**Background**

Builders of arc-welding cells need a floor-mounted, six-axis welding robot arm that arrives with its wire feeder, spool holder and torch fitted. They bolt it into their own cells, connect it to their own controller and welding source, and service it on site. The maker is a robot builder with a machine shop that assembles its own servo motors. Its tooling money covers casting patterns and simple plastic moulds, but no pressure dies. Its deburring trough takes pieces up to 100 mm high.

**Goals**

- Carry 10 kg at 1,420 mm from the first axis to the wrist centre. The load's centre may lie 150 mm beyond the tool face and 100 mm off its axis.
- Turn at least 300° on the foot, and bend the wrist at least 120° either way.
- Reach 180°/s on the three main axes, 360°/s on the next two and 600°/s on the last.
- Repeat a position within ±0.1 mm.
- Feed 1.2 mm wire at 15 m/min and weld at 300 A.

**Constraints**

- 500 arms a year, at a works cost of no more than €11,000 with feeder, without controller, torch and wire.
- No more than 180 kg with welding gear and a full 15 kg spool.
- Base with its sockets within 420 by 550 mm, on pedestals with four M16 anchors on a 250 mm square.
- Tool face to ISO 9409-1-40-4-M6, spool bore to EN ISO 544, torch connection to EN 60974-12.
- Supply of 200 V three-phase through the controller, 1 kW on average.
- The arm must hold its load when power fails, and stop safely if it overruns on the foot.
- Spatter, grinding dust and splashes must stay out of motors and gears. The cable harness must be replaceable without opening a joint.

**Design reasoning**

**What the load asks of each axis**

The tool's centre of mass can lie 250 mm past the wrist centre and 100 mm off the axis, so the wrist sees 10 × 9.81 × 0.269 = 26 N m. The last axis sees 10 × 9.81 × 0.1 = 10 N m.

At full stretch the shoulder carries the load at 1.54 m. It also carries an estimated 53 kg of arm and feeder at about 0.7 m: (15.4 + 37.1) × 9.81 = 515 N m. The elbow carries the load at 0.94 m and an estimated 40 kg at 0.22 m: (9.4 + 8.8) × 9.81 = 179 N m.

Stretched out, everything that turns on the foot has an inertia of about 75 kg m². At 225°/s that is ½ × 75 × 3.93² = 580 J for an end stop.

**Where the heavy things sit**

The link lengths follow from the reach: 150 mm from foot axis to shoulder, a 600 mm lower arm, then 640 mm along and 200 mm up to the wrist centre. Stretched, that is 150 + 600 + 670 = 1,420 mm.

A J1 motor in line with its axis would fill the passage that the cables need. On the turret it would turn with the arm. I hang it inside the base, 90 mm off the axis. A spur pair drives a hollow reducer, and a tube of 35 mm bore guides the harness through.

The feeder rides on the elbow, so the torch hose stays short. The full spool stays on the turret. On the elbow, its 15 kg would add 15 × 9.81 × 0.6 = 88 N m to the shoulder.

**A solid wrist, with the hose outside**

A hollow wrist would protect the 38 mm torch hose. But the wrist bearings have a bore of only 40 mm, and J6's drive line runs through them. Larger bearings and hollow gears would go against the cost aim. I choose a solid wrist, but its hose limits some poses; whether the buyer can weld so is still open.

The head hangs on one cheek, in a crossed roller bearing of 40 × 65 × 10 mm. A fork would need a second seat bored in line with the first.

**Three motor sizes for six axes**

The cost aim rules out a motor design for each axis. Three sizes, of 8, 2.4 and 1 N m, are built from bought stators and rotors in housings turned from bar.

| Axis | Motor and ratio | Rated / peak at the joint |
|---|---|---|
| J1 | 8 N m, 108 | 265 / 662 N m |
| J2 | 8 N m, 121 | 500 / 1,250 N m |
| J3 | 2.4 N m, 120 | 230 / 612 N m |
| J4 | 1 N m, 65 | 31 / 93 N m |
| J5 | 1 N m, 65 | 30 / 60 N m |
| J6 | 1 N m, 50 | 16 / 34 N m |

J2's motor could give 8 × 121 × 0.8 = 774 N m, so its reducer sets the limit. A balancer would relieve it, but adds mass and cost. Without one, J2 is slightly over its continuous rating at full stretch, though far below its peak.

J1 to J3 use bought cycloidal reducers with their own main bearings. J4 and J5 use hypoid sets of 50:1 behind a spur pair. The J4 ring leaves room for a cable passage, but its one-toothed pinion slides like a worm: the trains pass only about 56% and 47% of the torque. On these small motors that loss is acceptable. J6 ends in a strain wave gear. Its drive passes through the J5 axis, so the controller must turn its motor whenever J5 moves.

**Castings, covers and sheet**

The base is grey iron with walls mostly 9 mm thick, since its mass does not move. Turret, arm, elbow, forearm and wrist are A356 aluminium. All are sand cast, because patterns are affordable and sand cores form the closed sections.

At its narrowest the lower arm is a box of about 109 by 85 mm with 7 mm walls. Its section modulus there is about 65,000 mm³, so J2's whole peak torque gives 1,250,000 / 65,000 = 19 MPa. Most joint faces carry 3 mm of machining stock.

Shafts, hubs and the tool flange are C45, turned and milled. Seal tracks that turn are induction hardened and ground. The covers over the J2 to J6 motors are moulded in ABS, and the elbow's flat back cover is cut by laser. The feeder's stainless tray and lid are too tall for the trough, so their edges are brushed.

**Overrunning the end of travel**

Under the turret a hard steel dog meets a mild steel post in the base, 171° either side of the middle. The post should bend about 27 mm at 22 kN, which absorbs 594 J. It is then replaced. But J1's rotor, of about 0.0011 kg m², spins 108 times as fast as the turret, and the gears behind its pinion, of about 0.0045 kg m², 36 times. They bring ½ × (0.0011 × 108² + 0.0045 × 36²) × 3.93² = 144 J more. If the motor still pushes, it adds 662 × 0.027 / 0.114 = 157 J at the post, 114 mm from the axis. That makes 881 J, too much for this post. J2 has a mild steel stopper with two eyes that crush. It takes 420 J; what arrives at full speed has to be worked out before release. J3 can turn more than once round and has no hard stop.

**Wire and welding current**

A 200 rpm gear motor turns a 30 mm roll: π × 0.03 × 200 = 19 m/min. A 64 N spring on an 86 mm lever presses the wire, 33 mm from the pivot, with 64 × 86 / 33 = 167 N.

The feed mechanism is live, so it stands on phenolic laminate. Laminate plates and bushes also part the torch from its bracket and the bracket from the flange. The torch is a bought 350 A unit, and a 50 mm² cable feeds its socket.

**Cables that can be changed**

The harness is 18 mm thick. It rises through J1, loops round the shoulder, climbs behind the lower arm and enters the elbow through a split gland. Leads for J5 and J6 go on through the J4 spindle. The cable seal in J1 and the leads' grommets are split too, so plugs can stay on the cables. The wire conduit is 1,720 mm long for ends at most 1,480 mm apart.

**Putting it together**

The motors are built on the bench. The base takes the J1 reducer, motor and post, then its covers. Turret, lower arm, elbow and forearm follow. A dowel in a radial slot keeps each main link's zero while a pilot centres it. The wrist is built aside, with shims that set the backlash of its hypoid and mitre gears. Feeder, spool and torch come last. Grease plugs, battery cells and motor covers are reached from outside.

**Check against the brief**

The model below still lacks the thicker J1 post and the stronger J2 reducer. Both hold up its release, as do the question about the wrist and the sums still open for J4, J5 and J2's stopper.

- Reach: met, 1,420 mm.
- 10 kg load: met at rest by J3 (179 of 230 N m) and J6 (10 of 16 N m). Not shown for J4 and J5: beside the load's 26 N m they have only about 5 and 4 N m left for the wrist's own weight. That has to be worked out, and may call for stronger drives. Narrowly missed by J2 for continuous duty at full stretch, with about 515 N m against 500 rated; its peak rating covers short moves. J2 needs a reducer rated at least a tenth above 515 N m, since the arm's mass is estimated. Its motor can drive one, but it may add mass and cost. If its case is larger than 155 mm, the seats and screw circles in turret and lower arm have to be worked out with it.
- Turn on the foot: met by the arm, 340°. The slack that the welding bundle needs outside the base is still to be worked out.
- Wrist bend: met on the bare arm, 140° either way. Missed with the torch fitted: the hose keeps a bend radius of three diameters only between 140° and 15° down. At 112° up its cuff meets the forearm, so the controller needs a closer limit. Is that enough for the buyer's welds, or is a hollow wrist worth its higher cost?
- Speeds: set to 205°/s or more, 420°/s and 700°/s. Under full load, to be tested.
- Repeatability: to be tested.
- Wire speed: met by calculation, 19 m/min. Welding current: met by the ratings of torch (350 A) and socket (500 A); the cable's heating in continuous welding is to be tested. Handbooks allow 50 mm² only about 285 A without pauses, so that duty needs 70 mm².
- Mass: met by estimate, 155 kg.
- Base: met, about 362 by 480 mm.
- Anchors: met, four 18 mm holes for M16 on a 250 mm square. Tool face: met, four M6 on a 40 mm circle, with a 50 mm pilot and a 25 mm recess. Torch connection: not shown; the bought socket has an M33 × 2 thread, but its supplier must confirm EN 60974-12. Spool: met. The hub is 50.1 mm thick, because the smallest bore that the standard allows is 50.5 mm. A hub of 51.6 mm, made for a bore of 52 mm, would be 1.1 mm too thick for it.
- Supply: met, 200 V. Average power is to be tested.
- Holding without power: met by calculation. J2's brake holds 8 × 121 = 968 N m, J3's 3.2 × 120 = 384 N m, J4's and J5's 0.5 × 65 = 32.5 N m each, and J6's 0.5 × 50 = 25 N m. The loads are 515, 179, 26 and 10 N m. The 26 N m leaves out the wrist's own weight, but friction in the hypoid gears helps these two brakes.
- Overrun on the foot: missed by calculation, 881 J against 594 J if the motor still pushes, and 724 J if it does not. The shortfall may be greater: the dog's lower end is 63 mm above the post's seat, so 22 kN would need 22,000 × 63 × 6 / 24³ = 602 MPa in the 24 mm neck, and mild steel's static strength is 510 MPa at most. The post's force has to be worked out anew. The post must be thicker, and base, dog and turret checked for its higher force; then to be tested with a sacrificial post.
- Sealing and harness change: to be tested.
- Volume: patterns, simple moulds and bar work suit 500 a year. Capacity is to be tested.
- Cost: not costed. Three motor sizes, the solid wrist and the missing balancer serve it.

One more limit remains. The feeder meets the shoulder near both ends of J3's travel, so the controller is given closer limits while it is fitted. Their angles have to be found over the whole travel of J2.

design.py (build123d, millimetres) builds the pieces and their assembly, and ends with product, the parts list, where each made piece names the folder of its shop programs. Its other words: bodies: what moves as one, the first standing still; joins: how the copies of a body hold; joints: a tree, each at 0 in the pose drawn; stops: copies that meet at the end of a range; couples: gears, screws, belts and cables; springs: their two ends; cables: drawn only; order: each copy with the way it comes from, and how far; show: about six seconds of the product at work; stands: false if it is held, hung or bolted down; mounted: what a wall, door or bench holds; yearly: how many are made in a year; spec: the ratings, loads, sizes and flows of such a product; drives: what moves each axis; tools: tool points with their payload; tolerances: datums, sizes and fits that matter, by piece. Part 1 of 7:

FILE: design.py
"""Six-axis arc welding robot, 10 kg at 1420 mm, with wire feeder, spool and torch."""

import math
from collections import defaultdict, namedtuple
from contextlib import contextmanager
from functools import cache

from build123d import *


# ---------------------------------------------------------------- axes
SHOULDER_OFFSET, SHOULDER_HEIGHT = 150, 450
LOWER_ARM, ELBOW_OFFSET, FOREARM, WRIST = 600, 200, 640, 100
LEAN = 28
SWING = 90

# ---------------------------------------------------------------- fits and standard parts
DRAFT, STOCK, LEAD = 1.5, 3, 0.4  # draft of castings and mouldings, machining stock, lead-in chamfer
FILLET, BLEND = 2.5, 6  # in the corners of castings
CAST_EDGE = 1  # the round or chamfer on the castings' outer edges that a hand meets
EDGE_BREAK = 0.3  # round their machined faces; where a cover lies on the face, it is cut but not drawn
BRUSHED_EDGE = 0.2  # what the brush takes off the cut edges of sheet
WELL_DRAFT, FLUTE_SPREAD, FLUTE_REACH, FLUTE_WALL = 0.75, 15, 40, 2  # wells and open flutes for the covers' screws
SLIP, EASY, SNUG, BOND, NIP = 0.04, 0.1, 0.008, 0.05, 0.2  # play of a pilot and of a lid, grip of a bearing, glue gap, gap that lets a clamp bite
Thread = namedtuple("Thread", "pitch core clearance head key sink")
THREADS = {2.5: Thread(0.45, 2.05, 2.9, 4.5, 2, 5), 3: Thread(0.5, 2.5, 3.4, 5.5, 2.5, 6), 4: Thread(0.7, 3.3, 4.5, 7, 3, 8), 5: Thread(0.8, 4.2, 5.5, 8.5, 4, 9.5),
           6: Thread(1, 5, 6.6, 10, 5, 11), 8: Thread(1.25, 6.8, 9, 13, 6, 14), 10: Thread(1.5, 8.5, 11, 16, 8, 18), 9.728: Thread(0.907, 8.8, 10, 10, 5, 14),
           12: Thread(1, 11, 12.4, 18, 10, 20), 20: Thread(1.5, 18.5, 20.4, 30, 17, 33), 28: Thread(1, 27, 29, 0, 0, 0)}  # from 12 up, the fine threads of fittings and sleeves
DOWEL_GRIP, DOWEL_PLAY = 0.02, 0.03  # a dowel's tight hole is reamed this much under, its free hole this much over
PIPE_THREAD = 9.728  # R1/8, ISO 7-1
LENGTHS = (5, 6, 8, 10, 12, 16, 20, 25, 30, 35, 40, 45, 50, 60, 65, 70)  # of screws
NUTS = {4: (7, 2.2), 5: (8, 2.7), 6: (10, 3), 8: (13, 6.8), 12: (18, 6), 20: (30, 10)}  # flats, height: ISO 4032 for M8, the others ISO 4035
WASHERS = {6: (6.4, 12, 1.6), 8: (8.4, 16, 1.6), 10: (10.5, 20, 2)}  # ISO 7089
LOCK_WASHERS = {3: (3.2, 6, 0.4), 4: (4.3, 8, 0.5), 6: (6.4, 11, 0.7), 8: (8.4, 15, 0.8)}  # DIN 6798 A, pressed flat
SHIM_T, MITRE_SHIM = 1, 0.5  # the middle thicknesses; each gear's shim is chosen at assembly, to set its backlash
SHIMS = {8: (11, MITRE_SHIM), 10: (16, SHIM_T), 40: (50, SHIM_T), 80: (100, SHIM_T)}  # outside and thickness by bore: DIN 988, but for the narrow one that passes the J5 ring
BEARINGS = {608: (8, 22, 7), 626: (6, 19, 6), 696: (6, 15, 5), 698: (8, 19, 6), 6000: (10, 26, 8), 6002: (15, 32, 9), 6200: (10, 30, 9), 6205: (25, 52, 15), 6800: (10, 19, 5),
            6900: (10, 22, 6), 7000: (10, 26, 8)}
Wave = namedtuple("Wave", "od bore sheet height newtons grams")
WAVES = {626: Wave(18.6, 15.3, 0.25, 1, 25, 0.2), 6000: Wave(25.6, 21.4, 0.3, 1.4, 40, 0.4), 6002: Wave(31.6, 26.4, 0.4, 1.6, 50, 0.7)}  # preload washers at their working height, by bearing
Key = namedtuple("Key", "width length in_shaft in_hub")
KEYS = {8: Key(2, 8, 1.2, 1), 14: Key(5, 16, 3, 2.3), 19: Key(6, 20, 3.5, 2.8)}  # DIN 6885 A, by shaft
Circlip = namedtuple("Circlip", "groove t slot width")
CIRCLIPS = {22: Circlip(23, 1, 1.1, 2.5), 32: Circlip(33.7, 1.2, 1.3, 3.2), 52: Circlip(55, 2, 2.15, 4.7)}  # DIN 472, by bore
CORD, GLAND_WIDTH, GLAND_DEPTH = 2, 2.7, 1.6  # O-rings lie in a step round each pilot
BEARING_PROUD, BEARING_NIP = 1, 0.25  # a main bearing stands out of its seat, and its retainer stays off the housing: 0.05 at the least
GASKET_T, GASKET_FITTED, STRIP_T, STRIP_FITTED = 1.5, 1.2, 3, 2  # rubber gaskets and sponge strips under the covers
SEAL_CONE = (4, 5)  # a shaft that enters a lip seal from the grease side is so much thinner at its end, over this length
MARK_D, MARK_DEPTH = 2, 0.5  # witness marks on both sides of each joint line up at its zero
P_CLIP_BAND, P_CLIP_LINER, P_CLIP_WIDTH, P_CLIP_LEG, LEADS_D = 0.8, 1.5, 12, 7, 13  # clips hold the cables at both ends of J1 and J4

# ---------------------------------------------------------------- servo motors
Motor = namedtuple("Motor", "name flats corners flange pilot circle screw tie_circle tie stator gap stack coil hub collar shaft reach shoulder seal web front sunk grip rear "
                            "brake brake_length brake_circle brake_screw rear_web end_plate plug torque holds watts grams")
# The front bearing lies between a web and a circlip. It has C4 clearance, and its seat's grip lasts until the housing is 64 K warmer.
LARGE = Motor("Large", flats=130, corners=164, flange=13, pilot=110, circle=145, screw=8, tie_circle=126, tie=4, stator=115, gap=72, stack=50, coil=8, hub=24, collar=31,
              shaft=19, reach=40, shoulder=12, seal=(25, 62, 7), web=46, front=6205, sunk=8, grip=0.04, rear=6002, brake=103, brake_length=43, brake_circle=90, brake_screw=5,
              rear_web=24, end_plate=0, plug=20, torque=8, holds=8, watts=2500, grams=(2300, 1350, 1900))
MEDIUM = Motor("Medium", flats=80, corners=100, flange=8, pilot=70, circle=90, screw=5, tie_circle=77, tie=3, stator=70, gap=42, stack=45, coil=6, hub=17, collar=20,
               shaft=14, reach=30, shoulder=8, seal=(15, 35, 7), web=28, front=6002, sunk=5.5, grip=0.025, rear=6000, brake=64, brake_length=36, brake_circle=55, brake_screw=3,
               rear_web=18, end_plate=0, plug=12, torque=2.4, holds=3.2, watts=750, grams=(780, 380, 620))
SMALL = Motor("Small", flats=46, corners=60, flange=5, pilot=30, circle=53, screw=3, tie_circle=41.5, tie=2.5, stator=36, gap=22, stack=68, coil=4, hub=11, collar=13,
              shaft=8, reach=25, shoulder=13, seal=(10, 24, 7), web=19, front=6900, sunk=4, grip=0.02, rear=626, brake=31, brake_length=22, brake_circle=25, brake_screw=2.5,
              rear_web=13, end_plate=1.52, plug=12, torque=1, holds=0.5, watts=330, grams=(330, 135, 100))
PILOT_HEIGHT, BEARING_WEB, SPIGOT, MAGNET = 6, 3, 2.5, (6, 3)  # a pilot's land is 4 long, past its O-ring and its chamfers
EARTH_SCREW = 4
BOARD_D, BOARD_T, BOARD_SCREWS = 40, 1.6, 33
CAP_D, CAP_HEIGHT, CAP_WALL, SENSOR_ROOM = 44, 12, 2, 26
SIGNAL_PLUG, SIGNAL_PITCH, SIGNAL_NUT = 10, 0.75, (13, 2.5)

# ---------------------------------------------------------------- reducers and gears
Reducer = namedtuple("Reducer", "name od flange body body_length carrier bore seal case_circle case_count case_screw circle count screw dowel_at ratio rated peak grams")
J1_REDUCER = Reducer("J1", 190, 30, 150, 28, 130, 58, (130, 150, 10), 172, 12, 8, 90, 8, 10, 53, 36, 265, 662, (3300, 4600, 900))
J2_REDUCER = Reducer("J2", 155, 35, 126, 32, 105, 32, (105, 130, 12), 143, 16, 6, 77, 9, 10, 42, 121, 500, 1250, (2950, 3900, 230))
J3_REDUCER = Reducer("J3", 122, 31, 94, 20, 80, 24, (80, 100, 10), 111, 12, 5, 52, 8, 8, 30.5, 120, 245, 612, (1600, 1900, 140))
JOINT_GAP, LINK_DOWEL, LINK_DOWEL_LENGTH = 2, 8, 20  # a dowel keeps each link's zero on its carrier
Gear = namedtuple("Gear", "module teeth width hub hub_length bore")
J1_PINION, J1_WHEEL = Gear(1.5, 30, 18, 32, 11, 19), Gear(1.5, 90, 16, 0, 0, 52)
WRIST_PINION, WRIST_WHEEL = Gear(0.8, 20, 8, 12.5, 4, 8), Gear(0.8, 26, 8, 12.5, 4, 8)  # J4 and J5 share them
J6_GEAR = Gear(0.8, 34, 8, 14.5, 4, 8)
BACKLASH, PRESSURE_ANGLE = 0.06, 20
GEAR_SEAT = 7.97  # under a small gear that is keyed, and bonded with retaining compound
Hypoid = namedtuple("Hypoid", "name offset od id hub bore web back root tip circle count screw head head_length neck span lead clock")
J4_HYPOID = Hypoid("J4", offset=40, od=126, id=100, hub=96, bore=52, web=9, back=7, root=13.7, tip=17, circle=66, count=8, screw=5, head=18, head_length=24, neck=12, span=10, lead=5.7, clock=1.4)
J5_HYPOID = Hypoid("J5", offset=27, od=80, id=60, hub=48, bore=22, web=2.5, back=4, root=9.7, tip=12, circle=30, count=8, screw=4, head=16, head_length=23, neck=14, span=48, lead=3.6, clock=5.2)
RING_SPIGOT, DOWEL_SLOT = 2.5, 5
PINION_BEARING, SLEEVE_THREAD, SLEEVE_THREAD_LENGTH = 7000, 28, 8  # a preloaded pair takes the pinion's thrust, 1.0 kN rated and 2.1 kN at most
HYPOID_RATIO, WAVE_RATIO = 50, 50
MITRE_TEETH, MITRE_FACE, MITRE_BACK = 20, 4, 19  # module 1; MITRE_BACK is the mounting distance
MITRE_SEAT = MITRE_BACK + MITRE_SHIM
J4_BEARING, WRIST_BEARING = (80, 120, 16), (40, 65, 10)  # crossed rollers
J4_SEAL, TUBE_SEAL, TURRET_SEAL, WRIST_SEAL = (90, 110, 12), (50, 72, 8), (50, 65, 8), (45, 56, 5)
GUIDE_D, GUIDE_BORE, J1_COLLAR, J4_COLLAR, COLLAR_T = 40, 35, 52, 48, 3  # cable guide tubes through J1 and J4, each trapped by its collar
J1_CABLES, CABLE_SEAL_T, CABLE_SEAL_GRIP = [(4, -5, 18), (-8, 8, 9), (2, 13, 4)], 10, 2.6  # place and size of the cables in the split seal that closes J1's tube

# ---------------------------------------------------------------- base
FOOT, FOOT_T, ANCHOR_SQUARE, ANCHOR_HOLE = 283, 22, 250, 18  # for four M16
BASE_WALL, LEDGE, BASE_BACK = 9, 200, 262  # the wall and the cable box at the back
BASE_PLAN = [(-102, -96, 30), (220, -96, 22), (220, 98, 22), (92, 98, 16), (92, 156, 16), (220, 156, 22), (220, 258, 22), (-102, 258, 22)]
NECK_D, NECK_TOP, DECK, DECK_TOP = 194, 298, 215, 233
DOME_X, DOME_Z, DOME_FACE, DOME_D, DOME_HEIGHT, DOME_WALL, DOME_CIRCLE, DRUM_BACK = 100, 212, -118, 230, 58, 5, 212, 88
PANEL_X, PANEL_Z, PANEL_W, PANEL_H, PANEL_T = 59, 101, 270, 170, 6.35  # connector plate; the J1 motor passes its window
SOCKET_PLACES, SOCKET_SCREWS, SOCKET_DEPTH, BATTERY_X, BATTERY_SCREWS = (88, 28), (32, 130), 14, -70, (72, 72)  # housings of size 24B, for power and for signals
# One degree past each end of J1's range the turret's dog meets a mild steel post. Bent 27 mm at 22 kN it would take 594 J, but at full speed and load up to 881 J arrive, and its neck does not bear 22 kN. Its force has to be worked out anew, and it must be thicker. After a blow it is replaced
STOP_PIN, STOP_CIRCLE, DOG_ANGLE, DOG_END, DOG_D, DOG_T, DOG_CIRCLE = 18, 228, -10, 318, 46, 9, 32
POST_D, POST_NECK, POST_SEAT, POST_SUNK, POST_BOSS = 30, 24, 255, 48, 66
CELL_D, CELL_LENGTH = 26.2, 50  # IEC LR14

# ---------------------------------------------------------------- turret; outlines about J2
TURRET_UNDER, TURRET_TOP, HUB_TOP, TURRET_MID, J2_FACE, J2_MOTOR_FACE, COVER_FACE = 330, 350, 374, -67, -90, -44, -45
TURRET_PLAN = [(-86.5, -67, 0), (-70, -108, 30), (173, -99, 28), (182, -67, 0), (166, 6, 50), (66, 80, 70), (-84, 80, 45)]
SHOULDER = [(-100, -99, 42), (96, -99, 42), (96, 104, 72), (-100, 104, 60)]
BROW, BROW_HEIGHT = [(-38, 89, 4), (52, 89, 2), (38, 101, 20), (-38, 101, 4)], 27  # a rib along the top of the ring, under the eye bolt
SHOULDER_COVER, SHOULDER_DRAFT, SHOULDER_EDGE, SHOULDER_WALL, SHOULDER_HEEL = 198, 2.5, 30, 3, 66
# Two degrees past each end of J2's range an eye of the arm's mild steel stopper meets the turret's wall. It takes 420 J as it is crushed flat, and is replaced
J2_RANGE, OVERRUN = (LEAN - 90, LEAN + 160), 2
STOP_RADIUS, STOP_ANGLE, STOP_LENGTH, STOP_WIDTH, STOP_T, STOP_EYE = 96, 60, 62, 28, 22, 20
STOP_TONGUE, STOP_SUNK, STOP_SCREWS, STOP_LUG, STOP_WALL_HEIGHT = (13, 26, 4), 8, 14, 46, 58
GUSSET = [(-200, -74, 0), (-200, -116, 0), (22, -116, 30), (66, -95, 0), (-96, 54, 0), (-99, 14, 70)]  # it runs into the ring without a notch, behind and below
# A thick hub on the J1 carrier, and a buttress from it to the J2 ring, both swept round the cover's heel
HUB = [(-206, -115, 0), (-28, -115, 0), (-28, -103, 0), (-65, -103, 68), (-91, HUB_TOP - SHOULDER_HEIGHT, 8), (-206, HUB_TOP - SHOULDER_HEIGHT, 8)]
BUTTRESS = [(-190, -110, 0), (-30, -110, 0), (-30, -101, 0), (-101, -101, 67), (-101, 8, 0), (-190, -74, 0)]
BUTTRESS_RAKE = [(TURRET_MID, TURRET_UNDER, 0), (-12, TURRET_UNDER, 0), (-12, HUB_TOP - 2, 0), (-26, HUB_TOP, 8), (-28, 416, 40), (-47, 452, 0), (TURRET_MID, 452, 0)]  # seen along x
SILL = [(-180, -123, 0), (4, -123, 0), (4, -80, 0), (-36, -80, 80), (-66, -47, 6), (-104, -47, 30), (-180, -104, 0)]  # it widens the foot under the J2 reducer
FOOT_CORE, FOOT_CORE_T, FOOT_CORE_LEGS = [(-168, -105, 8), (2, -105, 8), (2, -86, 8), (-58, -82, 30), (-86, -54, 10), (-118, -54, 10), (-168, -86, 8)], 18, (-100, -20)  # it makes a box of the foot
EYE_X, SPOOL_PAD, SPOOL_FOOT_X, SPOOL_FOOT_Y = 171, 345, -72, (-18, 22)  # the eye lifts the turret alone; the whole robot is slung from its base

# ---------------------------------------------------------------- lower arm: along, front edge, back edge, thickness, sharpness of the crease
ARM_FACE, ARM_INSIDE, ARM_MID, ARM_WALL = -127, 4, 28, 7
ARM_ROWS = [(0, -70, 70, 80, 0), (50, -63, 76, 88, 0.4), (100, -41, 87, 92, 0.9), (150, -20, 98, 93, 1), (210, -6, 108, 93, 1), (270, 3, 116, 92, 1), (335, 8, 118, 91, 1),
            (400, 5, 114, 89, 1), (465, -6, 104, 86, 1), (520, -24, 90, 80, 1), (565, -50, 72, 72, 0.5), (LOWER_ARM, -62, 62, 68, 0)]
CORE_HOLES, CORE_HOLE = [(190, 48), (430, 54)], 40
OUTLET_HALF, OUTLET_STOCK = 11, 2  # the seal bolts of the grease outlets stand on milled pads
CLAMP_PADS = [(205, 110, 9), (503, 98, -15)]  # along, across, slant
CLAMP_SCREWS, CLAMP_RISE, CLAMP_WIDTH, HARNESS_D, BUNDLE_D = 44, 9, 16, 18, 44

# ---------------------------------------------------------------- elbow housing, about J3
ELBOW_FACE, ELBOW_NEAR, ELBOW_FAR, J3_MOTOR_FACE, ELBOW_WALL = -94, -58, 26, -57, 7
ELBOW_WEB = [(-62, -60, 58), (73, -60, 25), (177, 44, 20), (177, 104, 20), (198, 140, 10), (198, 190, 8), (92, 190, 8), (86, 72, 15), (-62, 72, 58)]
BARREL_BACK, BARREL_FRONT, BARREL = 88, 206, [(88, 89), (126, 93), (150, 89), (190, 83), (206, 79)]
PARTITION_X, PARTITION_D, PARTITION_T, PARTITION_CIRCLE, PARTITION_PILOT, PARTITION_SPIGOT, GEAR_ROOM = 146, 158, 6, 149, 135, 3, 140
J4_BEARING_X, SPINDLE_FRONT, RING_D, RING_T, RING_CIRCLE, BACK_CIRCLE, BACK_T = 191, 230, 156, 20, 138, 168, 3.04
J4_SLANT, J4_PINION_X, J4_BOSS, J4_PLUG, J4_CASE = 57, 167, 92, 34, 19  # the J4 motor hangs outward on the left
MOTOR_PLATE, GEAR_POCKET = 14, 12
FEEDER_PAD, FEEDER_SCREWS = 302, [(x, y) for x in (112, 156) for y in (-18, 18)]
HOOD_AT, BUNDLE_AT, BUNDLE_SLANT = (181, -12, 76), (106, -64, 118), 25
# The harness's sheath ends in a split gland. Its leads sweep through the hood into the elbow, and their plugs pass both openings
HOOD_LENGTH, HOOD_WIDTH, HOOD_HEIGHT, HOOD_WALL, HOOD_RISE, HARNESS_GLAND, HARNESS_NUT = 68, 52, 47, 3, 22, 32, (36, 5)

# ---------------------------------------------------------------- forearm and wrist, about the wrist centre
# along, near side, far side, bottom, top, near corners, far corners
FOREARM_ROWS = [(-414, -64, 61, -61, 59, 31, 54), (-330, -80, 57, -63, 59, 40, 52), (-245, -88, 48, -63, 58, 30, 48), (-205, -89, 43, -60, 58, 24, 45),
                (-172, -89, 38, -57, 57, 21, 42), (-143, -89, 34, -53, 54, 17, 40)]
FOREARM_SPLIT, FOREARM_WALL, COVER_WALL, COVER_FOOT, ROOT_T, ROOT_PILOT, ROOT_GAP, FRAME_T = -30, 5, 2.5, 5.8, 17, 80, 0.5, 16
WEB_ROOT, WEB_SLANT, WEB_WINDOWS, WEB_CLIP = -27, 5.5, [(31, 42, 30), (140, 40, 30)], 63  # a web closes the forearm's section behind the motors
FOREARM_SCREWS = [(-384, 53), (-384, -55), (-288, 53), (-288, -57), (-170, 52.5), (-170, -52.5)]
WELL_R, WELL_WALL = (THREADS[3].head + 1) / 2, 1.6
COVER_MOUTH, COVER_LIP, SHUT_OFF = (-50.2, 51.4), 1.5, 3  # lips inside the cover's front end lean, so that the mould shuts on a taper there
ROUNDEL_X, ROUNDEL_D, ROUNDEL_DEPTH = -214, 36, 0.8  # a shallow round panel in the cover's side
WRIST_BACK, WRIST_BLOCK, WRIST_HALF, WRIST_FAR = -133, -110, 48, 32
CHEEK_IN, CHEEK_OUT, SHAFT_Y, WRIST_MOTOR_Z, GEAR_BAY = -43, -89, -71, 23.5, 84
WRIST_SCREWS, WRIST_DOWELS = [(-17, 39), (-17, -39), (16, 20), (16, -20)], [(20, 0), (-3, 38)]
PLATE_SCREWS = [(-60, 44), (-84, 14), (-82, -26), (-48, -43.5), (-28, 0)]  # round the spur gears' room
CHEEK_STEP, CHEEK_WAIST, NOSE_PORT_Z = -112, 1.5, -57
CHEEK_COVER = [(-61, -20, 30), (-24, -54, 30), (28, -54, 30), (52, -24, 40), (52, 26, 40), (24, 52, 40), (-28, 52, 40), (-61, 22, 30)]
CHEEK_COVER_T, CHEEK_CIRCLE = 9, 95.5
RETAINER_D, RETAINER_FLATS, RETAINER_T, RETAINER_CIRCLE = 92, 80, 8, 77
HEAD_R, HEAD_SIDE, HEAD_FAR, NOSE_TOP, NOSE = 44, -34, 36, -52, -72
SPLINE_Z, SPLINE_D, SPLINE_T, SPLINE_CIRCLE, CUP_LENGTH = -38.6, 60, 6.5, 54, 21.4  # strain wave set, size 17
FLANGE_D, FLANGE_PILOT, FLANGE_RECESS, FLANGE_CIRCLE, HUB_CIRCLE = 69, 50, 25, 40, 17  # ISO 9409-1-40-4-M6
J6_DOWEL, J6_DOWEL_LENGTH, J6_DOWEL_CIRCLE = 3, 28, 20.5  # two carry the torque from the flexspline through the hub into the flange

# ---------------------------------------------------------------- welding gear
BOX_BACK, BOX_FRONT, BOX_HALF, BOX_HEIGHT, BOX_T, BOX_BED = -38, 217, 70, 193, 1.52, 12.7  # feeder, about J3
WIRE_Z, NIP_X, ROLL_D, FEED_PLATE_Y, FEED_PLATE_T, GUIDE_SPAN = 380, 60, 30, 19, 12, 66
WIRE_D, WIRE_PROUD, VEE_ANGLE, VEE_ROOT, VEE_DEPTH = 1.2, 0.15, 40, 0.5, 1.5  # the wire wedges in the roll's groove, and stands out of it
LEVER_T, LEVER_HALF, LEVER_TAIL, LEVER_LIFT, FORK_SEAT = 9.8, 8, 9.5, 103, 1.5  # the lever swings up past centre, until its tail meets the outlet guide
SWING_BOLT_AT, SWING_BOLT_LENGTH, SWING_OUT, SPRING_CUP, CUP_FLOOR, CUP_LIFT, KNOB = (-53, -4), 60, 34, 13, 2, 3.5, (10, 6.5, 20, 11.5)
SPRING_D, SPRING_WIRE, SPRING_COILS, SPRING_FITTED, SPRING_FREE = 9, 1.4, 7, 19, 24  # 64 N, and 166 N on the wire
INLET_Z, INLET_D, NIPPLE_D, NIPPLE_LENGTH = 371, 22, 6, 9  # the conduit sweeps through the back wall to the first wire guide
GROMMET = (INLET_D, 17, 1.5)  # hole, bore, panel
FITTING_Z, FITTINGS, WELD_GLAND_X, WELD_GLAND, WELD_CABLE = 366, [(-10, 12), (53, 20)], 184, 25, 16  # along, thread
CORNER_SCREW_X, CORNER_SCREW_Z, LIP_SCREW_Z, LIP, EARTH_STUD = 206, (484, 406), 492, 22, (22, 40)
SPOOL_AT, SPOOL_D, SPOOL_WIDTH, SPOOL_BORE, SPINDLE_CIRCLE = (-148, 468), 270, 100, 50.5, 56  # the smallest bore that ISO 544 allows
SPOOL_PLATE_Y, SPOOL_PLATE_T, SPOOL_SLOT, SPOOL_SLANT, CONDUIT_AT = 60, 6.35, (-298, 612), 42, (-292, 104, 672)
TORCH_TILT, TORCH_AT, CLAMP_D, CLAMP_HEIGHT, CLAMP_BACK, SENSOR_D = 9, (136, -205), 58, 40, 31, 42  # about the wrist centre
BRACKET_W, BRACKET_T, BRACKET_LEG, INSULATOR_T, PACKING_T = 46, 13, 20, 2, 3
BUSH_D, BUSH_FLANGE = 9, 2  # round the screws, so that no metal joins the torch to the flange
NECK_TUBE, NECK_START, NECK_STRAIGHT, NECK_RADIUS, NECK_BEND, NECK_END = 18, 105, 36, 60, 31, 46
NOZZLE_NUT, NOZZLE_COLLAR, NOZZLE_THREAD, NOZZLE_LENGTH, HOSE_D = 19, 3, 12, 69, 38

# ================================================================ sketching and machining features
X, Y, Z, ORIGIN = Vector(1, 0, 0), Vector(0, 1, 0), Vector(0, 0, 1), Vector()
ON_FLOOR = (Align.CENTER, Align.CENTER, Align.MIN)
DRILL_POINT, LARGEST_DRILL = math.tan(math.radians(20)), 25  # larger drills are flat

# Spots are the mouths of holes, and "up" points out of the metal there.
Faced = namedtuple("Faced", "plane corners stock", defaults=[STOCK + 4])  # an open face: the stock above the plane goes
Pocket = namedtuple("Pocket", "plane corners depth")  # the plane is its floor
Profiled = namedtuple("Profiled", "plane corners depth stock")  # above the plane, all that lies outside the outline goes
Slit = namedtuple("Slit", "plane corners width")
Seat = namedtuple("Seat", "spots up d depth lead cored fits", defaults=[LEAD, 0, False])  # a round seat with a flat floor; one with a lead-in is a fit
Drilled = namedtuple("Drilled", "spots up d depth")
Reamed = namedtuple("Reamed", "spots up d depth")
Tapped = namedtuple("Tapped", "spots up d depth drilled", defaults=[0])
Funnel = namedtuple("Funnel", "spots up d")  # a cone of 60 degrees
Sunk = namedtuple("Sunk", "spots up d")  # a countersink breaks the mouth of a hole of this size
Groove = namedtuple("Groove", "spots up d depth bore")  # for a circlip
Keyway = namedtuple("Keyway", "shaft z")  # on the +x side of a shaft along z
Broken = namedtuple("Broken", "plane drawn", defaults=[True])  # the free edges round the machined face in this plane are chamfered


def sin(degrees):
    return math.sin(math.radians(degrees))


def cos(degrees):
    return math.cos(math.radians(degrees))


def tan(degrees):
    return math.tan(math.radians(degrees))


def frame(origin, up, across=None):
    """A plane that looks along up; upright planes have their y pointing to the sky."""
    up = Vector(up).normalized()
    return Plane(origin, across or (X if abs(up.Z) > 0.999 else Z.cross(up)), up)


def on(plane, points):
    return [plane.from_local_coords(Vector(*p)) for p in points]


def bolt_circle(plane, d, count, first=None):
    first = 180 / count if first is None else first
    return on(plane, [(d / 2 * cos(first + 360 * k / count), d / 2 * sin(first + 360 * k / count)) for k in range(count)])


def shifted(spots, by):
    return [Vector(s) + by for s in spots]


def oblong(x0, x1, y0, y1, r=0):
    return [(x0, y0, r), (x1, y0, r), (x1, y1, r), (x0, y1, r)]


def centred(w, h, r=0):
    return oblong(-w / 2, w / 2, -h / 2, h / 2, r)


def disc(d):
    return centred(d, d, d / 2)


def four(w, h, x=0, y=0):
    return [(x + a, y + b) for a, b, _ in centred(w, h)]


def octagon(flats):
    return [(flats / 2 / cos(22.5) * cos(a + 22.5), flats / 2 / cos(22.5) * sin(a + 22.5), 0) for a in range(0, 360, 45)]


def turns(corners):
    """Each corner (x, y, radius) of an outline, with the ways in and out of it."""
    points = [Vector(x, y) for x, y, _ in corners]
    return [(p, (p - points[k - 1]).normalized(), (points[(k + 1) % len(points)] - p).normalized(), corners[k][2]) for k, p in enumerate(points)]


def corner_arcs(corners):
    """Start, middle and end of each corner's arc, and its radius, negative where it turns right."""
    arcs = []
    for p, a, b, r in turns(corners):
        half = a.get_angle(b) / 2
        middle = p + (b - a).normalized() * (r / cos(half) - r) if r else p
        arcs.append((p - a * r * tan(half), middle, p + b * r * tan(half), math.copysign(r, a.cross(b).Z)))
    return arcs


def inset(corners, by):
    """An anticlockwise outline moved inward."""
    moved = [(p + Z.cross(a + b) * (by / (1 + a.dot(b))), r and max(r - by * math.copysign(1, a.cross(b).Z), 1)) for p, a, b, r in turns(corners)]
    return [(p.X, p.Y, r) for p, r in moved]


def outline(corners, plane=Plane.XY):
    arcs, edges = corner_arcs(corners), []
    for k, (start, middle, end, r) in enumerate(arcs):
        if arcs[k - 1][2] != start:
            edges.append(Edge.make_line(arcs[k - 1][2], start))
        if r:
            edges.append(Edge.make_three_point_arc(start, middle, end))
    return plane * Face(Wire(edges))


def drafted(plane, corners, above, below=0, edge=0, draft=DRAFT):
    """A pad that narrows both ways from its parting plane; edge rounds its faces, (above, below) if they differ."""
    levels = [h for h in (-below, above) if h]
    with BuildPart() as pad:
        loft([outline(inset(corners, abs(h) * tan(draft)), plane.offset(h)) for h in sorted([0, *levels])], ruled=True)
        for end, h, r in zip((-1, 0), (above, below), edge if isinstance(edge, tuple) else (edge, edge)):
            if h and r:
                fillet(pad.faces().sort_by(Axis(plane.origin, plane.z_dir))[end].edges(), r)
    return pad.part


def rod(at, up, d, length, d_end=None):
    plane = frame(at, up)
    return Solid.make_cone(d / 2, d_end / 2, length, plane) if d_end is not None else Solid.make_cylinder(d / 2, length, plane)


def steps(z, *rows):
    """A turned contour as points (diameter, z): it starts at z, and each row is a diameter and the z where it ends."""
    points = []
    for d, end in rows:
        points += [(d, z), (d, end)]
        z = end
    return points


Turned = namedtuple("Turned", "outside inside lead", defaults=[(), LEAD])


def half_section(shape):
    """The half section (radius, z) of a turned piece, anticlockwise, with a chamfer on each square edge."""
    inside = shape.inside or [(0, shape.outside[0][1]), (0, shape.outside[-1][1])]
    corners = [(d / 2, z, 0) for d, z in [*shape.outside, *inside[::-1]]]
    points = []
    for k, (p, a, b, _) in enumerate(turns(corners)):
        size = min(shape.lead, *(0.45 * math.dist(corners[k], corners[(k + j) % len(corners)]) for j in (-1, 1)))
        points += [p - a * size, p + b * size] if p.X and size > 0.1 and a.cross(b).Z > 0.99 else [p]
    return [(p.X, p.Y) for p in points]


def profile(points):
    """A sketch of points (radius, z), to be revolved about z."""
    with BuildSketch(Plane.XZ) as sketch:
        Polygon(*points, align=None)
    return sketch.sketch


def turned(shape):
    return profile(half_section(shape))


def ring(od, bore, z0, z1, lead=LEAD):
    return turned(Turned(steps(z0, (od, z1)), steps(z0, (bore, z1)), lead))


def drill_depth(hole):
    """How deep the drill goes under a tap or a reamer."""
    if isinstance(hole, Tapped):
        return hole.drilled or hole.depth + 2.5 * THREADS[hole.d].pitch
    return hole.depth + isinstance(hole, Reamed)


def hole_section(hole):
    r = hole.d / 2
    if isinstance(hole, (Seat, Groove)):
        lead = getattr(hole, "lead", 0)
        return [*([(r + lead, 0)] if lead else []), (r, -lead), (r, -hole.depth), (0, -hole.depth)]
    if isinstance(hole, Sunk):
        return [(r + EDGE_BREAK, 0), (0, -r - EDGE_BREAK)]
    if isinstance(hole, Funnel):
        return [(r, 0), (0, -r / tan(30))]
    core, deep = THREADS[hole.d].core / 2 if isinstance(hole, Tapped) else r, drill_depth(hole)
    return [(r, 0), *([(r, -hole.depth), (core, -hole.depth)] if core < r else []), (core, -deep), (0, -deep - core * DRILL_POINT * (2 * core <= LARGEST_DRILL))]


def keyway_plane(way):
    return Plane((way.shaft / 2 - KEYS[way.shaft].in_shaft, 0, way.z), Z, X)


def outer_rim(piece, plane):
    """The outline of the largest face that lies in the plane."""
    level = [face for face in piece.faces().filter_by(GeomType.PLANE) if face.normal_at().dot(plane.z_dir) > 0.9999 and abs(plane.to_local_coords(face.center()).Z) < 0.01]
    return max(level, key=lambda face: face.area).outer_wire()


def machine(features):
    """Cuts the features out of the part that is being built."""
    for feature in features:
        if isinstance(feature, (Faced, Pocket, Slit)):
            extrude(outline(feature.corners, feature.plane), feature[2], dir=feature.plane.z_dir, mode=Mode.SUBTRACT, clean=False)
        elif isinstance(feature, Profiled):
            waste = outline(inset(feature.corners, -feature.stock), feature.plane) - outline(feature.corners, feature.plane)
            extrude(waste, feature.depth, dir=feature.plane.z_dir, mode=Mode.SUBTRACT)
        elif isinstance(feature, Keyway):
            with BuildSketch(keyway_plane(feature)) as slot:
                SlotOverall(KEYS[feature.shaft].length, KEYS[feature.shaft].width)
            extrude(slot.sketch, feature.shaft, mode=Mode.SUBTRACT)
        else:
            section = Face(Wire.make_polygon([(r, 0, z) for r, z in [(0, 0), *hole_section(feature)]]))
            cutter = Solid.revolve(section, 360, Axis.Z)
            add([frame(spot, feature.up).location * cutter for spot in feature.spots], mode=Mode.SUBTRACT, clean=False)


Round = namedtuple("Round", "shape features", defaults=[()])  # turned, then milled


def lathe_part(piece):
    with BuildPart() as part:
        revolve(turned(piece.shape), Axis.Z)
        machine(piece.features)
    return part.part


Plate = namedtuple("Plate", "corners thickness features")  # milled from a block, lying on z = 0


def milled(plate):
    with BuildPart() as piece:
        extrude(outline(plate.corners), plate.thickness, dir=Z)
        machine(plate.features)
    return piece.part


def clearance(spots, up, screw, depth):
    return Drilled(spots, up, THREADS[screw].clearance, depth + 0.5)


def counterbored(spots, up, screw, depth, sunk):
    return [Seat(spots, up, THREADS[screw].sink, sunk, 0), clearance(shifted(spots, up * -sunk), up, screw, depth - sunk)]


def washer_seats(spots, up, screw, sunk):
    return Seat(spots, up, WASHERS[screw][1] + 1, sunk, 0)


def dowel_slot(seat, radius, d=LINK_DOWEL, depth=LINK_DOWEL_LENGTH / 2 + 1, slide=0.5):
    """A pilot or another dowel centres the piece, so this one stands in a slot along the seat's x."""
    r = (d + DOWEL_PLAY) / 2
    return Pocket(seat.offset(-depth), oblong(radius - r - slide, radius + r + slide, -r, r, r), depth)


def sealed_pilot(at, up, d, depth, cored=0, lead=LEAD, nip=0):
    """A pilot bore with the step for its O-ring; nip is the gap under the piece that closes the step."""
    step = GLAND_DEPTH - nip
    return [Seat([at], up, d + 2 * GLAND_WIDTH, step, 0, cored), Seat([Vector(at) - up * step], up, d, depth - step, lead, cored, True)]


def spot_face(at, up, d, stock=6):
    return Seat([Vector(at) + up * stock], up, d, stock, 0)


def circlip_groove(bearing_face, up, bore):
    clip = CIRCLIPS[bore]
    return Groove([Vector(bearing_face) + up * clip.slot], up, clip.groove, clip.slot, bore)


def zero_mark(at, up):
    return Drilled([Vector(at)], Vector(up).normalized(), MARK_D, MARK_DEPTH)


def earth_point(seat, land=20):
    """A bare land with its thread."""
    return [spot_face(seat.origin, seat.z_dir, land, STOCK), Tapped([seat.origin], seat.z_dir, 6, 9.2, 10.5)]


def clip_screw(d):
    return X * (d / 2 + P_CLIP_LEG)


def hub_keyway(bore, z0, z1):
    key = KEYS[bore]
    extrude(outline(oblong(0, bore / 2 + key.in_hub, -key.width / 2, key.width / 2), Plane.XY.offset(z0)), z1 - z0, dir=Z, mode=Mode.SUBTRACT)


def hexagon(flats, z0, z1, mode=Mode.ADD):
    extrude(outline([(flats / 2 / cos(30) * cos(a), flats / 2 / cos(30) * sin(a), 0) for a in range(0, 360, 60)], Plane.XY.offset(z0)), z1 - z0, dir=Z, mode=mode)


def faired(rows, count, level_ends=False):
    """Rows at even steps along smooth curves through the given ones."""
    rates = [[(v - u) / (b[0] - a[0]) for u, v in zip(a, b)] for a, b in zip(rows, rows[1:])]
    ends = [[1] + [0] * (len(rows[0]) - 1)] * 2 if level_ends else [rates[0], rates[-1]]
    slopes = [ends[0], *([2 * p * q / (p + q) if p * q > 0 else 0 for p, q in zip(a, b)] for a, b in zip(rates, rates[1:])), ends[1]]
    out = []
    for i in range(count):
        x = rows[0][0] + (rows[-1][0] - rows[0][0]) * i / (count - 1)
        k = max(j for j in range(len(rows) - 1) if rows[j][0] <= x)
        h = rows[k + 1][0] - rows[k][0]
        t = (x - rows[k][0]) / h
        out.append([(1 + 2 * t) * (1 - t) ** 2 * a + t * (1 - t) ** 2 * h * p + t * t * (3 - 2 * t) * b + t * t * (t - 1) * h * q
                    for a, b, p, q in zip(rows[k], rows[k + 1], slopes[k], slopes[k + 1])])
    return out


# A cover lies on z = 0. Its screws sit at the bottom of wells.
Cover = namedtuple("Cover", "outside room holes")


def with_wells(outside, room, spots, screw, wall, seat=2.5):
    height, well = outside.bounding_box().max.Z + 1, THREADS[screw].head + 1
    with BuildPart() as skin:
        add(outside)
        add([rod((x, y, seat), Z, well, height, well + 2 * height * tan(WELL_DRAFT)) for x, y in spots], mode=Mode.SUBTRACT)
    with BuildPart() as hollow:
        add(room)
        add([rod((x, y, 0), Z, well + 2 * wall, height, well + 2 * wall + 2 * height * tan(WELL_DRAFT)) for x, y in spots], mode=Mode.SUBTRACT)
    return Cover(skin.part, hollow.part, [rod((x, y, 0), Z, THREADS[screw].clearance, seat) for x, y in spots])


def cup(corners, height, edge, wall, draft=DRAFT):
    return drafted(Plane.XY, corners, height, 0, edge, draft), drafted(Plane.XY, inset(corners, wall), height - wall, 0, edge - wall, draft)


def flute(x, y, way, spread, r, z0, z1):
    """A round-bottomed notch about a screw. It opens at the angle way."""
    apex = Vector(x, y) - Vector(cos(way), sin(way)) * r / sin(spread)
    left, right = (apex + Vector(cos(a), sin(a)) * (r / tan(spread) + FLUTE_REACH) for a in (way + spread, way - spread))
    return drafted(Plane.XY.offset(z0), [(left.X, left.Y, 0), (apex.X, apex.Y, r), (right.X, right.Y, 0)], z1 - z0, draft=-WELL_DRAFT)


def fluted_cup(corners, height, edge, wall, flutes, screw, draft=DRAFT, seat=2.5):
    """Its screws sit at the foot of flutes that are open to the side. Their corners are rounded by half a wall inside, and by one wall more outside."""
    r, solids = (THREADS[screw].head + 1) / 2, []
    for body, behind, radius in zip(cup(corners, height, edge, wall, draft), (0, FLUTE_WALL), (1.5 * FLUTE_WALL, FLUTE_WALL / 2)):
        with BuildPart() as fluted:
            add(body)
            add([flute(*place, r + behind, 0, height + 1) for place in flutes], mode=Mode.SUBTRACT)
            fillet([line for line in fluted.edges(Select.NEW) if line.center().Z > seat], radius)
            if not behind:
                add(drafted(Plane.XY, inset(corners, NIP), seat, draft=draft))
        solids.append(fluted.part)
    return Cover(*solids, [rod((x, y, 0), Z, THREADS[screw].clearance, seat) for x, y, *_ in flutes])


def shell(cover):
    with BuildPart() as piece:
        add(cover.outside)
        add([cover.room, *cover.holes], mode=Mode.SUBTRACT)
    return piece.part


# Sheet metal: a flap folds up from the line a to b and lies to its left; its own x runs from a to b.
Panel = namedtuple("Panel", "corners holes windows flaps", defaults=[(), (), ()])
Flap = namedtuple("Flap", "a b panel")


def folded(panel, t, radius=0, plane=Plane.XY, brushed=False, root=()):
    """Brushing breaks the free edges; root holds a point of the fold that the panel hangs on."""
    with BuildPart() as sheet:
        extrude(outline(panel.corners, plane), t, dir=plane.z_dir)
        for window in panel.windows:
            extrude(outline(window, plane), t, dir=plane.z_dir, mode=Mode.SUBTRACT)
        folds = on(plane, [*root, *((Vector(flap.a) + Vector(flap.b)) / 2 for flap in panel.flaps)])
        free = [line for line in sheet.faces().filter_by(plane).edges() if brushed and all(line.distance_to(fold) > t + BRUSHED_EDGE for fold in folds)]
        if free:
            chamfer(free, BRUSHED_EDGE)
        for x, y, d in panel.holes:
            add(rod(on(plane, [(x, y)])[0], plane.z_dir, d, t), mode=Mode.SUBTRACT)
        for flap in panel.flaps:
            a, b = on(plane, [flap.a, flap.b])
            along, up = (b - a).normalized(), plane.z_dir
            revolve(Face(Wire.make_polygon([a, b, b + up * t, a + up * t])), Axis(a + up * (t + radius), along), 90)
            add(folded(flap.panel, t, radius, Plane(a + (up + up.cross(along)) * (t + radius), along, along.cross(up)), brushed, [X * (b - a).length / 2]))
    return sheet.part


# ================================================================ where the links stand
J2_AT = Vector(SHOULDER_OFFSET, 0, SHOULDER_HEIGHT)
ARM_WAY = Vector(-sin(LEAN), 0, cos(LEAN))
J3_AT = J2_AT + ARM_WAY * LOWER_ARM
WRIST_AT = J3_AT + Vector(FOREARM, 0, ELBOW_OFFSET)
ARM_FRAME = Plane(J2_AT + Y * ARM_FACE, ARM_WAY, -Y).location
ELBOW_FRAME, WRIST_FRAME = Location(J3_AT), Location(WRIST_AT)


def ring_bolts(h, plane):
    """The screws of a hypoid ring; on J5's circle, two opposite places take dowels."""
    if h is J4_HYPOID:
        return bolt_circle(plane, h.circle, h.count)
    return [spot for k, spot in enumerate(bolt_circle(plane, h.circle, h.count + 2, 0)) if k % (h.count // 2 + 1)]


def ring_dowels(plane):
    return bolt_circle(plane, J5_HYPOID.circle, 2, 0)


def centres(pinion, wheel):
    return pinion.module * (pinion.teeth + wheel.teeth) / 2


# ================================================================ base
DOME_SEAT = frame((DOME_X, DOME_FACE, DOME_Z), -Y)
PANEL_SEAT = frame((PANEL_X, BASE_BACK, PANEL_Z), Y)
J1_SEAT = frame((0, 0, NECK_TOP), Z)
J1_MOTOR = frame((centres(J1_PINION, J1_WHEEL), 0, DECK), Z)
ANCHORS = on(Plane.XY, four(ANCHOR_SQUARE, ANCHOR_SQUARE))
FOOT_PINS = on(Plane.XY.offset(FOOT_T), [(-125, -85), (-125, 85), (60, -130), (106, 111)])  # for the screws that hold it on the mill
LIFTING_EYES = on(Plane.XY.offset(LEDGE), [(-40, 196), (158, 196), (-40, 124), (64, 140)])  # threads for the mill's fixture, plugged in use
FOOT_EYES = on(Plane.XY.offset(FOOT_T), [(-124, -50), (88, -126)])  # with the two rear ones they take M10 transport eyes, round the centre of mass
PANEL_WINDOW, HAND_HOLE = centred(PANEL_W - 34, PANEL_H - 34, 12), (0, -42, 96)
PANEL_SCREWS = four(PANEL_W - 16, PANEL_H - 16) + [(0, PANEL_H / 2 - 8), (0, 8 - PANEL_H / 2)]
J1_INLET, BASE_MARK = (frame(Vector(cos(a), sin(a)) * (NECK_D / 2 - (z - LEDGE) * tan(1)) + Z * z, (cos(a), sin(a), tan(1))) for a, z in ((125, 258), (180, NECK_TOP - 4)))
POST_AT, = bolt_circle(Plane.XY.offset(POST_SEAT), STOP_CIRCLE, 1, DOG_ANGLE + 180 - SWING)
POST_END, POST_WAY = TURRET_UNDER - 1.5, Vector(POST_AT.X, POST_AT.Y).normalized()
POST_SCREW = frame(POST_AT + POST_WAY * POST_D / 2 - Z * POST_SUNK / 2, POST_WAY)
BASE_CLIPS = [Plane((BASE_PLAN[0][0] + BASE_WALL + (z + STOCK) * tan(1), 120, z), (way * tan(1), 0, way), (1, 0, -tan(1))) for z, way in ((100, -1), (130, 1))]
BASE_EARTH = Plane((10, 170, LEDGE - BASE_WALL - 3), Y, -Z)


@cache
def base_outside():
    with BuildPart() as base:
        add(drafted(Plane.XY.offset(-STOCK), centred(FOOT, FOOT, 18), FOOT_T + STOCK, edge=2))
        add(drafted(Plane.XY.offset(-STOCK), BASE_PLAN, LEDGE + STOCK, edge=8, draft=1))
        fillet(base.edges(Select.NEW), BLEND)
        with BuildPart() as drum:  # the drum behind the dome, cut back round the J1 reducer
            add(rod(DOME_SEAT.origin - Y * STOCK, Y, DOME_D, DRUM_BACK - DOME_FACE + STOCK))
            split(bisect_by=frame((0, DRUM_BACK, LEDGE - 20), (0, 1, tan(4))), keep=Keep.BOTTOM)
            add(rod(J1_SEAT.origin - Z * 2, Z, NECK_D + 6, 40, NECK_D + 10), mode=Mode.SUBTRACT)
            add(rod(Z * (DOG_END - 3), Z, STOP_CIRCLE + STOP_PIN + 6, 20, STOP_CIRCLE + STOP_PIN + 8), mode=Mode.SUBTRACT)  # the turret's dog passes here
            fillet([*drum.edges().filter_by(GeomType.ELLIPSE).filter_by(lambda line: line.center().X > DOME_X), drum.edges().sort_by(Axis.Z)[-1]], CAST_EDGE)
        rise = NECK_TOP + STOCK - LEDGE
        add(rod(Z * (LEDGE - 12), Z, NECK_D + 24 * tan(1), rise + 12, NECK_D - 2 * rise * tan(1)))
        fillet(base.edges(Select.NEW), FILLET)
        extrude(outline(centred(PANEL_W, PANEL_H, 6), PANEL_SEAT.offset(STOCK)), 14 + STOCK, dir=-Y)  # the connector plate covers its cut edge
        fillet(base.edges(Select.NEW), FILLET)
        add(rod(POST_AT + Z * STOCK, -Z, POST_BOSS, POST_SEAT + STOCK - LEDGE + 2, POST_BOSS + 3))
    return base.part

@cache
def base_room():
    motor = J1_MOTOR.origin.X
    with BuildPart() as room:
        add(drafted(Plane.XY.offset(-STOCK), inset(BASE_PLAN, BASE_WALL), LEDGE + STOCK - BASE_WALL, edge=5, draft=1))
        with BuildPart():  # the drum is hollow round the gear room and the motor deck
            add(rod(DOME_SEAT.origin + Y * 16, Y, DOME_D - 2 * BASE_WALL - 4, DRUM_BACK - DOME_FACE - 35))
            add([rod(Z * (DECK - STOCK), Z, NECK_D + 24, 130), rod((motor, 0, DECK - STOCK), Z, 84, 70), rod(Z * (DOG_END - 3 - BASE_WALL), Z, STOP_CIRCLE + 42, 30)], mode=Mode.SUBTRACT)
        extrude(outline(oblong(-70, motor + 84, -74, 74, 40), Plane.XY.offset(LEDGE - 30)), DECK - STOCK - LEDGE + 30, dir=Z)
        extrude(outline(oblong(0, motor + 68, -68, 80, 10), Plane.XY.offset(DECK - STOCK)), DECK_TOP - DECK + 8, dir=Z, mode=Mode.SUBTRACT)
        add(rod(on(DOME_SEAT.offset(STOCK), [HAND_HOLE[:2]])[0], Y, HAND_HOLE[2], 40 + STOCK))  # hand hole to the J1 motor's plugs
        extrude(outline(PANEL_WINDOW, PANEL_SEAT.offset(STOCK)), 24 + STOCK, dir=-Y)
        add(rod(Z * DECK_TOP, Z, J1_REDUCER.body - 2 * STOCK, NECK_TOP + STOCK - DECK_TOP))
        add(rod((motor, 0, DECK_TOP), Z, 60, 38))
        add(rod(BASE_EARTH.origin - Z * STOCK, Z, 17, 8, 19), mode=Mode.SUBTRACT)
        add([rod((x, 0, DECK - 10), Z, 48, 30) for x in (0, motor)])
    return room.part


BASE_UNDERSIDE = [
    *(Faced(frame(ORIGIN, -Z), oblong(*strip), STOCK) for strip in ((-143, -70, -260, 143), (-70, 222, 68, 143), (190, 222, -260, 68), (-70, 190, -260, -230), (80, 190, -167, -87))),
    Pocket(frame(J1_MOTOR.origin, -Z), centred(136, 136, 26), STOCK + 1),
    *sealed_pilot(J1_MOTOR.origin, -Z, LARGE.pilot, PILOT_HEIGHT + 1, 48),
    Tapped(bolt_circle(J1_MOTOR, LARGE.circle, 4), -Z, LARGE.screw, 14, 16),
    *earth_point(BASE_EARTH),
]
BASE_TOP = [
    Seat([J1_SEAT.origin + Z * STOCK], Z, NECK_D + 2, STOCK, 0, 144),
    *sealed_pilot(J1_SEAT.origin, Z, J1_REDUCER.body, J1_REDUCER.body_length + 1, 144),
    Seat([Z * DECK_TOP], Z, TUBE_SEAL[1], TUBE_SEAL[2] + 0.5, LEAD, 48),
    Seat([Z * (DECK_TOP - 8)], Z, 54, 14, 0, 48),
    Tapped(bolt_circle(J1_SEAT, J1_REDUCER.case_circle, J1_REDUCER.case_count), Z, J1_REDUCER.case_screw, 17),
    spot_face(POST_AT, Z, POST_D + 5.5, STOCK), Seat([POST_AT], Z, POST_D, POST_SUNK),
]
BASE_BORES = [Seat([J1_MOTOR.origin + Z * 4], -Z, 54, 16, 0, 48), Drilled(ANCHORS, -Z, ANCHOR_HOLE, FOOT_T + 0.5), Tapped(shifted(FOOT_EYES, Z * -FOOT_T), -Z, 10, FOOT_T + 3)]
BASE_PINS = [Drilled(shifted(FOOT_PINS, -Z * (FOOT_T + STOCK)), -Z, 6, FOOT_T + STOCK + 0.5), Tapped(LIFTING_EYES, Z, 10, BASE_WALL + 5)]
BASE_RIM = Broken(frame(ORIGIN, -Z))
BASE_SEATS = [Faced(DOME_SEAT, centred(DOME_D, DOME_D), STOCK), Faced(PANEL_SEAT, centred(PANEL_W + 4, PANEL_H + 4), STOCK)]
BASE_MOUTHS = [Sunk(ANCHORS, -Z, ANCHOR_HOLE), Sunk(shifted(ANCHORS, Z * FOOT_T), Z, ANCHOR_HOLE), Sunk(FOOT_PINS, Z, 6), Sunk(FOOT_EYES + LIFTING_EYES, Z, 10)]
BASE_SIDES = [
    Tapped(bolt_circle(DOME_SEAT, DOME_CIRCLE, 8), -Y, 6, 11),
    Tapped(on(PANEL_SEAT, PANEL_SCREWS), Y, 5, 10),
    Tapped([POST_SCREW.offset(19).origin], POST_WAY, 8, 22),
    Tapped([J1_INLET.origin], J1_INLET.z_dir, PIPE_THREAD, 13, 27), zero_mark(BASE_MARK.origin, BASE_MARK.z_dir),
    *(Tapped(on(seat.offset(-BASE_WALL), [clip_screw(d)]), -seat.z_dir, 5, BASE_WALL + 2) for seat, d in zip(BASE_CLIPS, (HARNESS_D, LEADS_D))),
]


def make_base():
    with BuildPart() as base:
        add(base_outside())
        add(base_room(), mode=Mode.SUBTRACT)
        machine(BASE_UNDERSIDE + BASE_BORES + BASE_TOP + BASE_PINS + BASE_SEATS + BASE_SIDES + BASE_MOUTHS)
        chamfer(outer_rim(base.part, BASE_RIM.plane).edges(), EDGE_BREAK)
    return base.part


POST = Turned([*steps(POST_SEAT - POST_SUNK, (POST_D - EASY, POST_SEAT)), (POST_NECK, DOG_END - 10), *steps(DOG_END - 2, (STOP_PIN, POST_END))], lead=0.8)


def make_j1_stop():
    return lathe_part(Round(POST))


DOME_SCREWS, DOME_LAND = bolt_circle(Plane.XY, DOME_CIRCLE, 8), 11


def dome_section(wall, bottom):
    r, h = DOME_D / 2 - wall, DOME_HEIGHT - wall
    with BuildSketch(Plane.XZ) as section:
        with BuildLine():
            Polyline((0, h), (0, bottom), (r - 3 * wall, bottom), (r - 1 - 3 * wall, 14), (r - 13 - 2 * wall, 29 - wall / 3))
            ThreePointArc((r - 13 - 2 * wall, 29 - wall / 3), (60, h - 8), (22, h))
            Line((22, h), (0, h))
        make_face()
    return section.sketch


@cache
def dome_casting():
    with BuildPart() as dome:
        revolve(dome_section(0, -STOCK), Axis.Z)
        with BuildPart(mode=Mode.SUBTRACT):
            revolve(dome_section(DOME_WALL, -STOCK), Axis.Z)
            add([rod((x, 0, DOME_HEIGHT - 15), Z, 28, 14, 40) for x in (-38, 38)], mode=Mode.SUBTRACT)
        add([rod((x, 0, DOME_HEIGHT - 10), Z, 20, 12, 32) for x in (-38, 38)], mode=Mode.SUBTRACT)  # finger dimples
        fillet(dome.edges(Select.NEW), FILLET)
        add(rod(Z * (DOME_HEIGHT - 1), Z, 26, 6, 21))
        fillet(dome.edges(Select.NEW), FILLET)
        add([rod(spot + Z * (DOME_LAND + 2), Z, 14, 30, 20) for spot in DOME_SCREWS], mode=Mode.SUBTRACT)
        add(rod((0, 36, DOME_HEIGHT - 13), Z, 20, 8, 22))
        fillet(dome.edges(Select.NEW), FILLET)
    return dome.part


DOME_VENT = Vector(0, 36, DOME_HEIGHT - 4)
DOME_BACK = [Faced(frame(ORIGIN, -Z), centred(DOME_D, DOME_D), STOCK)]
DOME_HOLES = [clearance(DOME_SCREWS, -Z, 6, DOME_LAND + 2)]
DOME_FRONT = [Seat(shifted(DOME_SCREWS, Z * (DOME_LAND + 2)), Z, 12, 2, 0), spot_face(DOME_VENT, Z, 17), Tapped([DOME_VENT], Z, 6, 12)]


def make_base_dome():
    with BuildPart() as dome:
        add(dome_casting())
        machine(DOME_BACK + DOME_HOLES + DOME_FRONT)
    return dome.part


EARTH_BOLT, EARTH_AT = (-70, -58), (-22, 56)  # for the earth lead outside, and for the earth wire inside
CONNECTOR_PANEL = Panel(centred(PANEL_W, PANEL_H, 6), windows=[*(oblong(x - 18, x + 18, -56, 56, 3) for x in SOCKET_PLACES), oblong(BATTERY_X - 31, BATTERY_X + 31, -31, 31, 6)])
PANEL_THREADS = {4: [p for x in SOCKET_PLACES for p in four(*SOCKET_SCREWS, x)], 5: four(*BATTERY_SCREWS, BATTERY_X), 6: [EARTH_BOLT, EARTH_AT]}
PANEL_HOLES = [clearance(on(Plane.XY.offset(PANEL_T), PANEL_SCREWS), Z, 5, PANEL_T), *(Tapped(on(Plane.XY.offset(PANEL_T), spots), Z, d, PANEL_T + 2.5) for d, spots in PANEL_THREADS.items())]


def make_connector_plate():
    with BuildPart() as plate:
        add(folded(CONNECTOR_PANEL, PANEL_T))
        machine(PANEL_HOLES)
    return plate.part


# ================================================================ turret
J2_SEAT = frame(J2_AT + Y * J2_FACE, -Y)
J2_MOTOR = frame(J2_AT + Y * J2_MOTOR_FACE, -Y)
TURRET_PARTING = frame(J2_AT + Y * TURRET_MID, -Y)
SHOULDER_SEAT = frame(J2_AT + Y * (COVER_FACE + STRIP_FITTED), Y)
SHOULDER_RIM = [(-x, z, r) for x, z, r in [*SHOULDER[:0:-1], (*SHOULDER[0][:2], SHOULDER_HEEL)]]
SHOULDER_SCREWS = [frame((x - way * 16 * tan(SHOULDER_DRAFT), y, 16), (way, 0, tan(SHOULDER_DRAFT))) for x, way, y in ((-96, -1, -52), (100, 1, -2), (100, 1, 30))]
J1_BOLTS, CARRIER_SEAT = bolt_circle(Plane.XY.offset(HUB_TOP - 16), J1_REDUCER.circle, J1_REDUCER.count), TURRET_UNDER + PILOT_HEIGHT
J2_BOLTS, J2_BOLTS_SUNK = bolt_circle(J2_MOTOR, J2_REDUCER.case_circle, J2_REDUCER.case_count), 9.5
EYE_SEAT = Vector(EYE_X, TURRET_MID, SHOULDER_HEIGHT + 102)
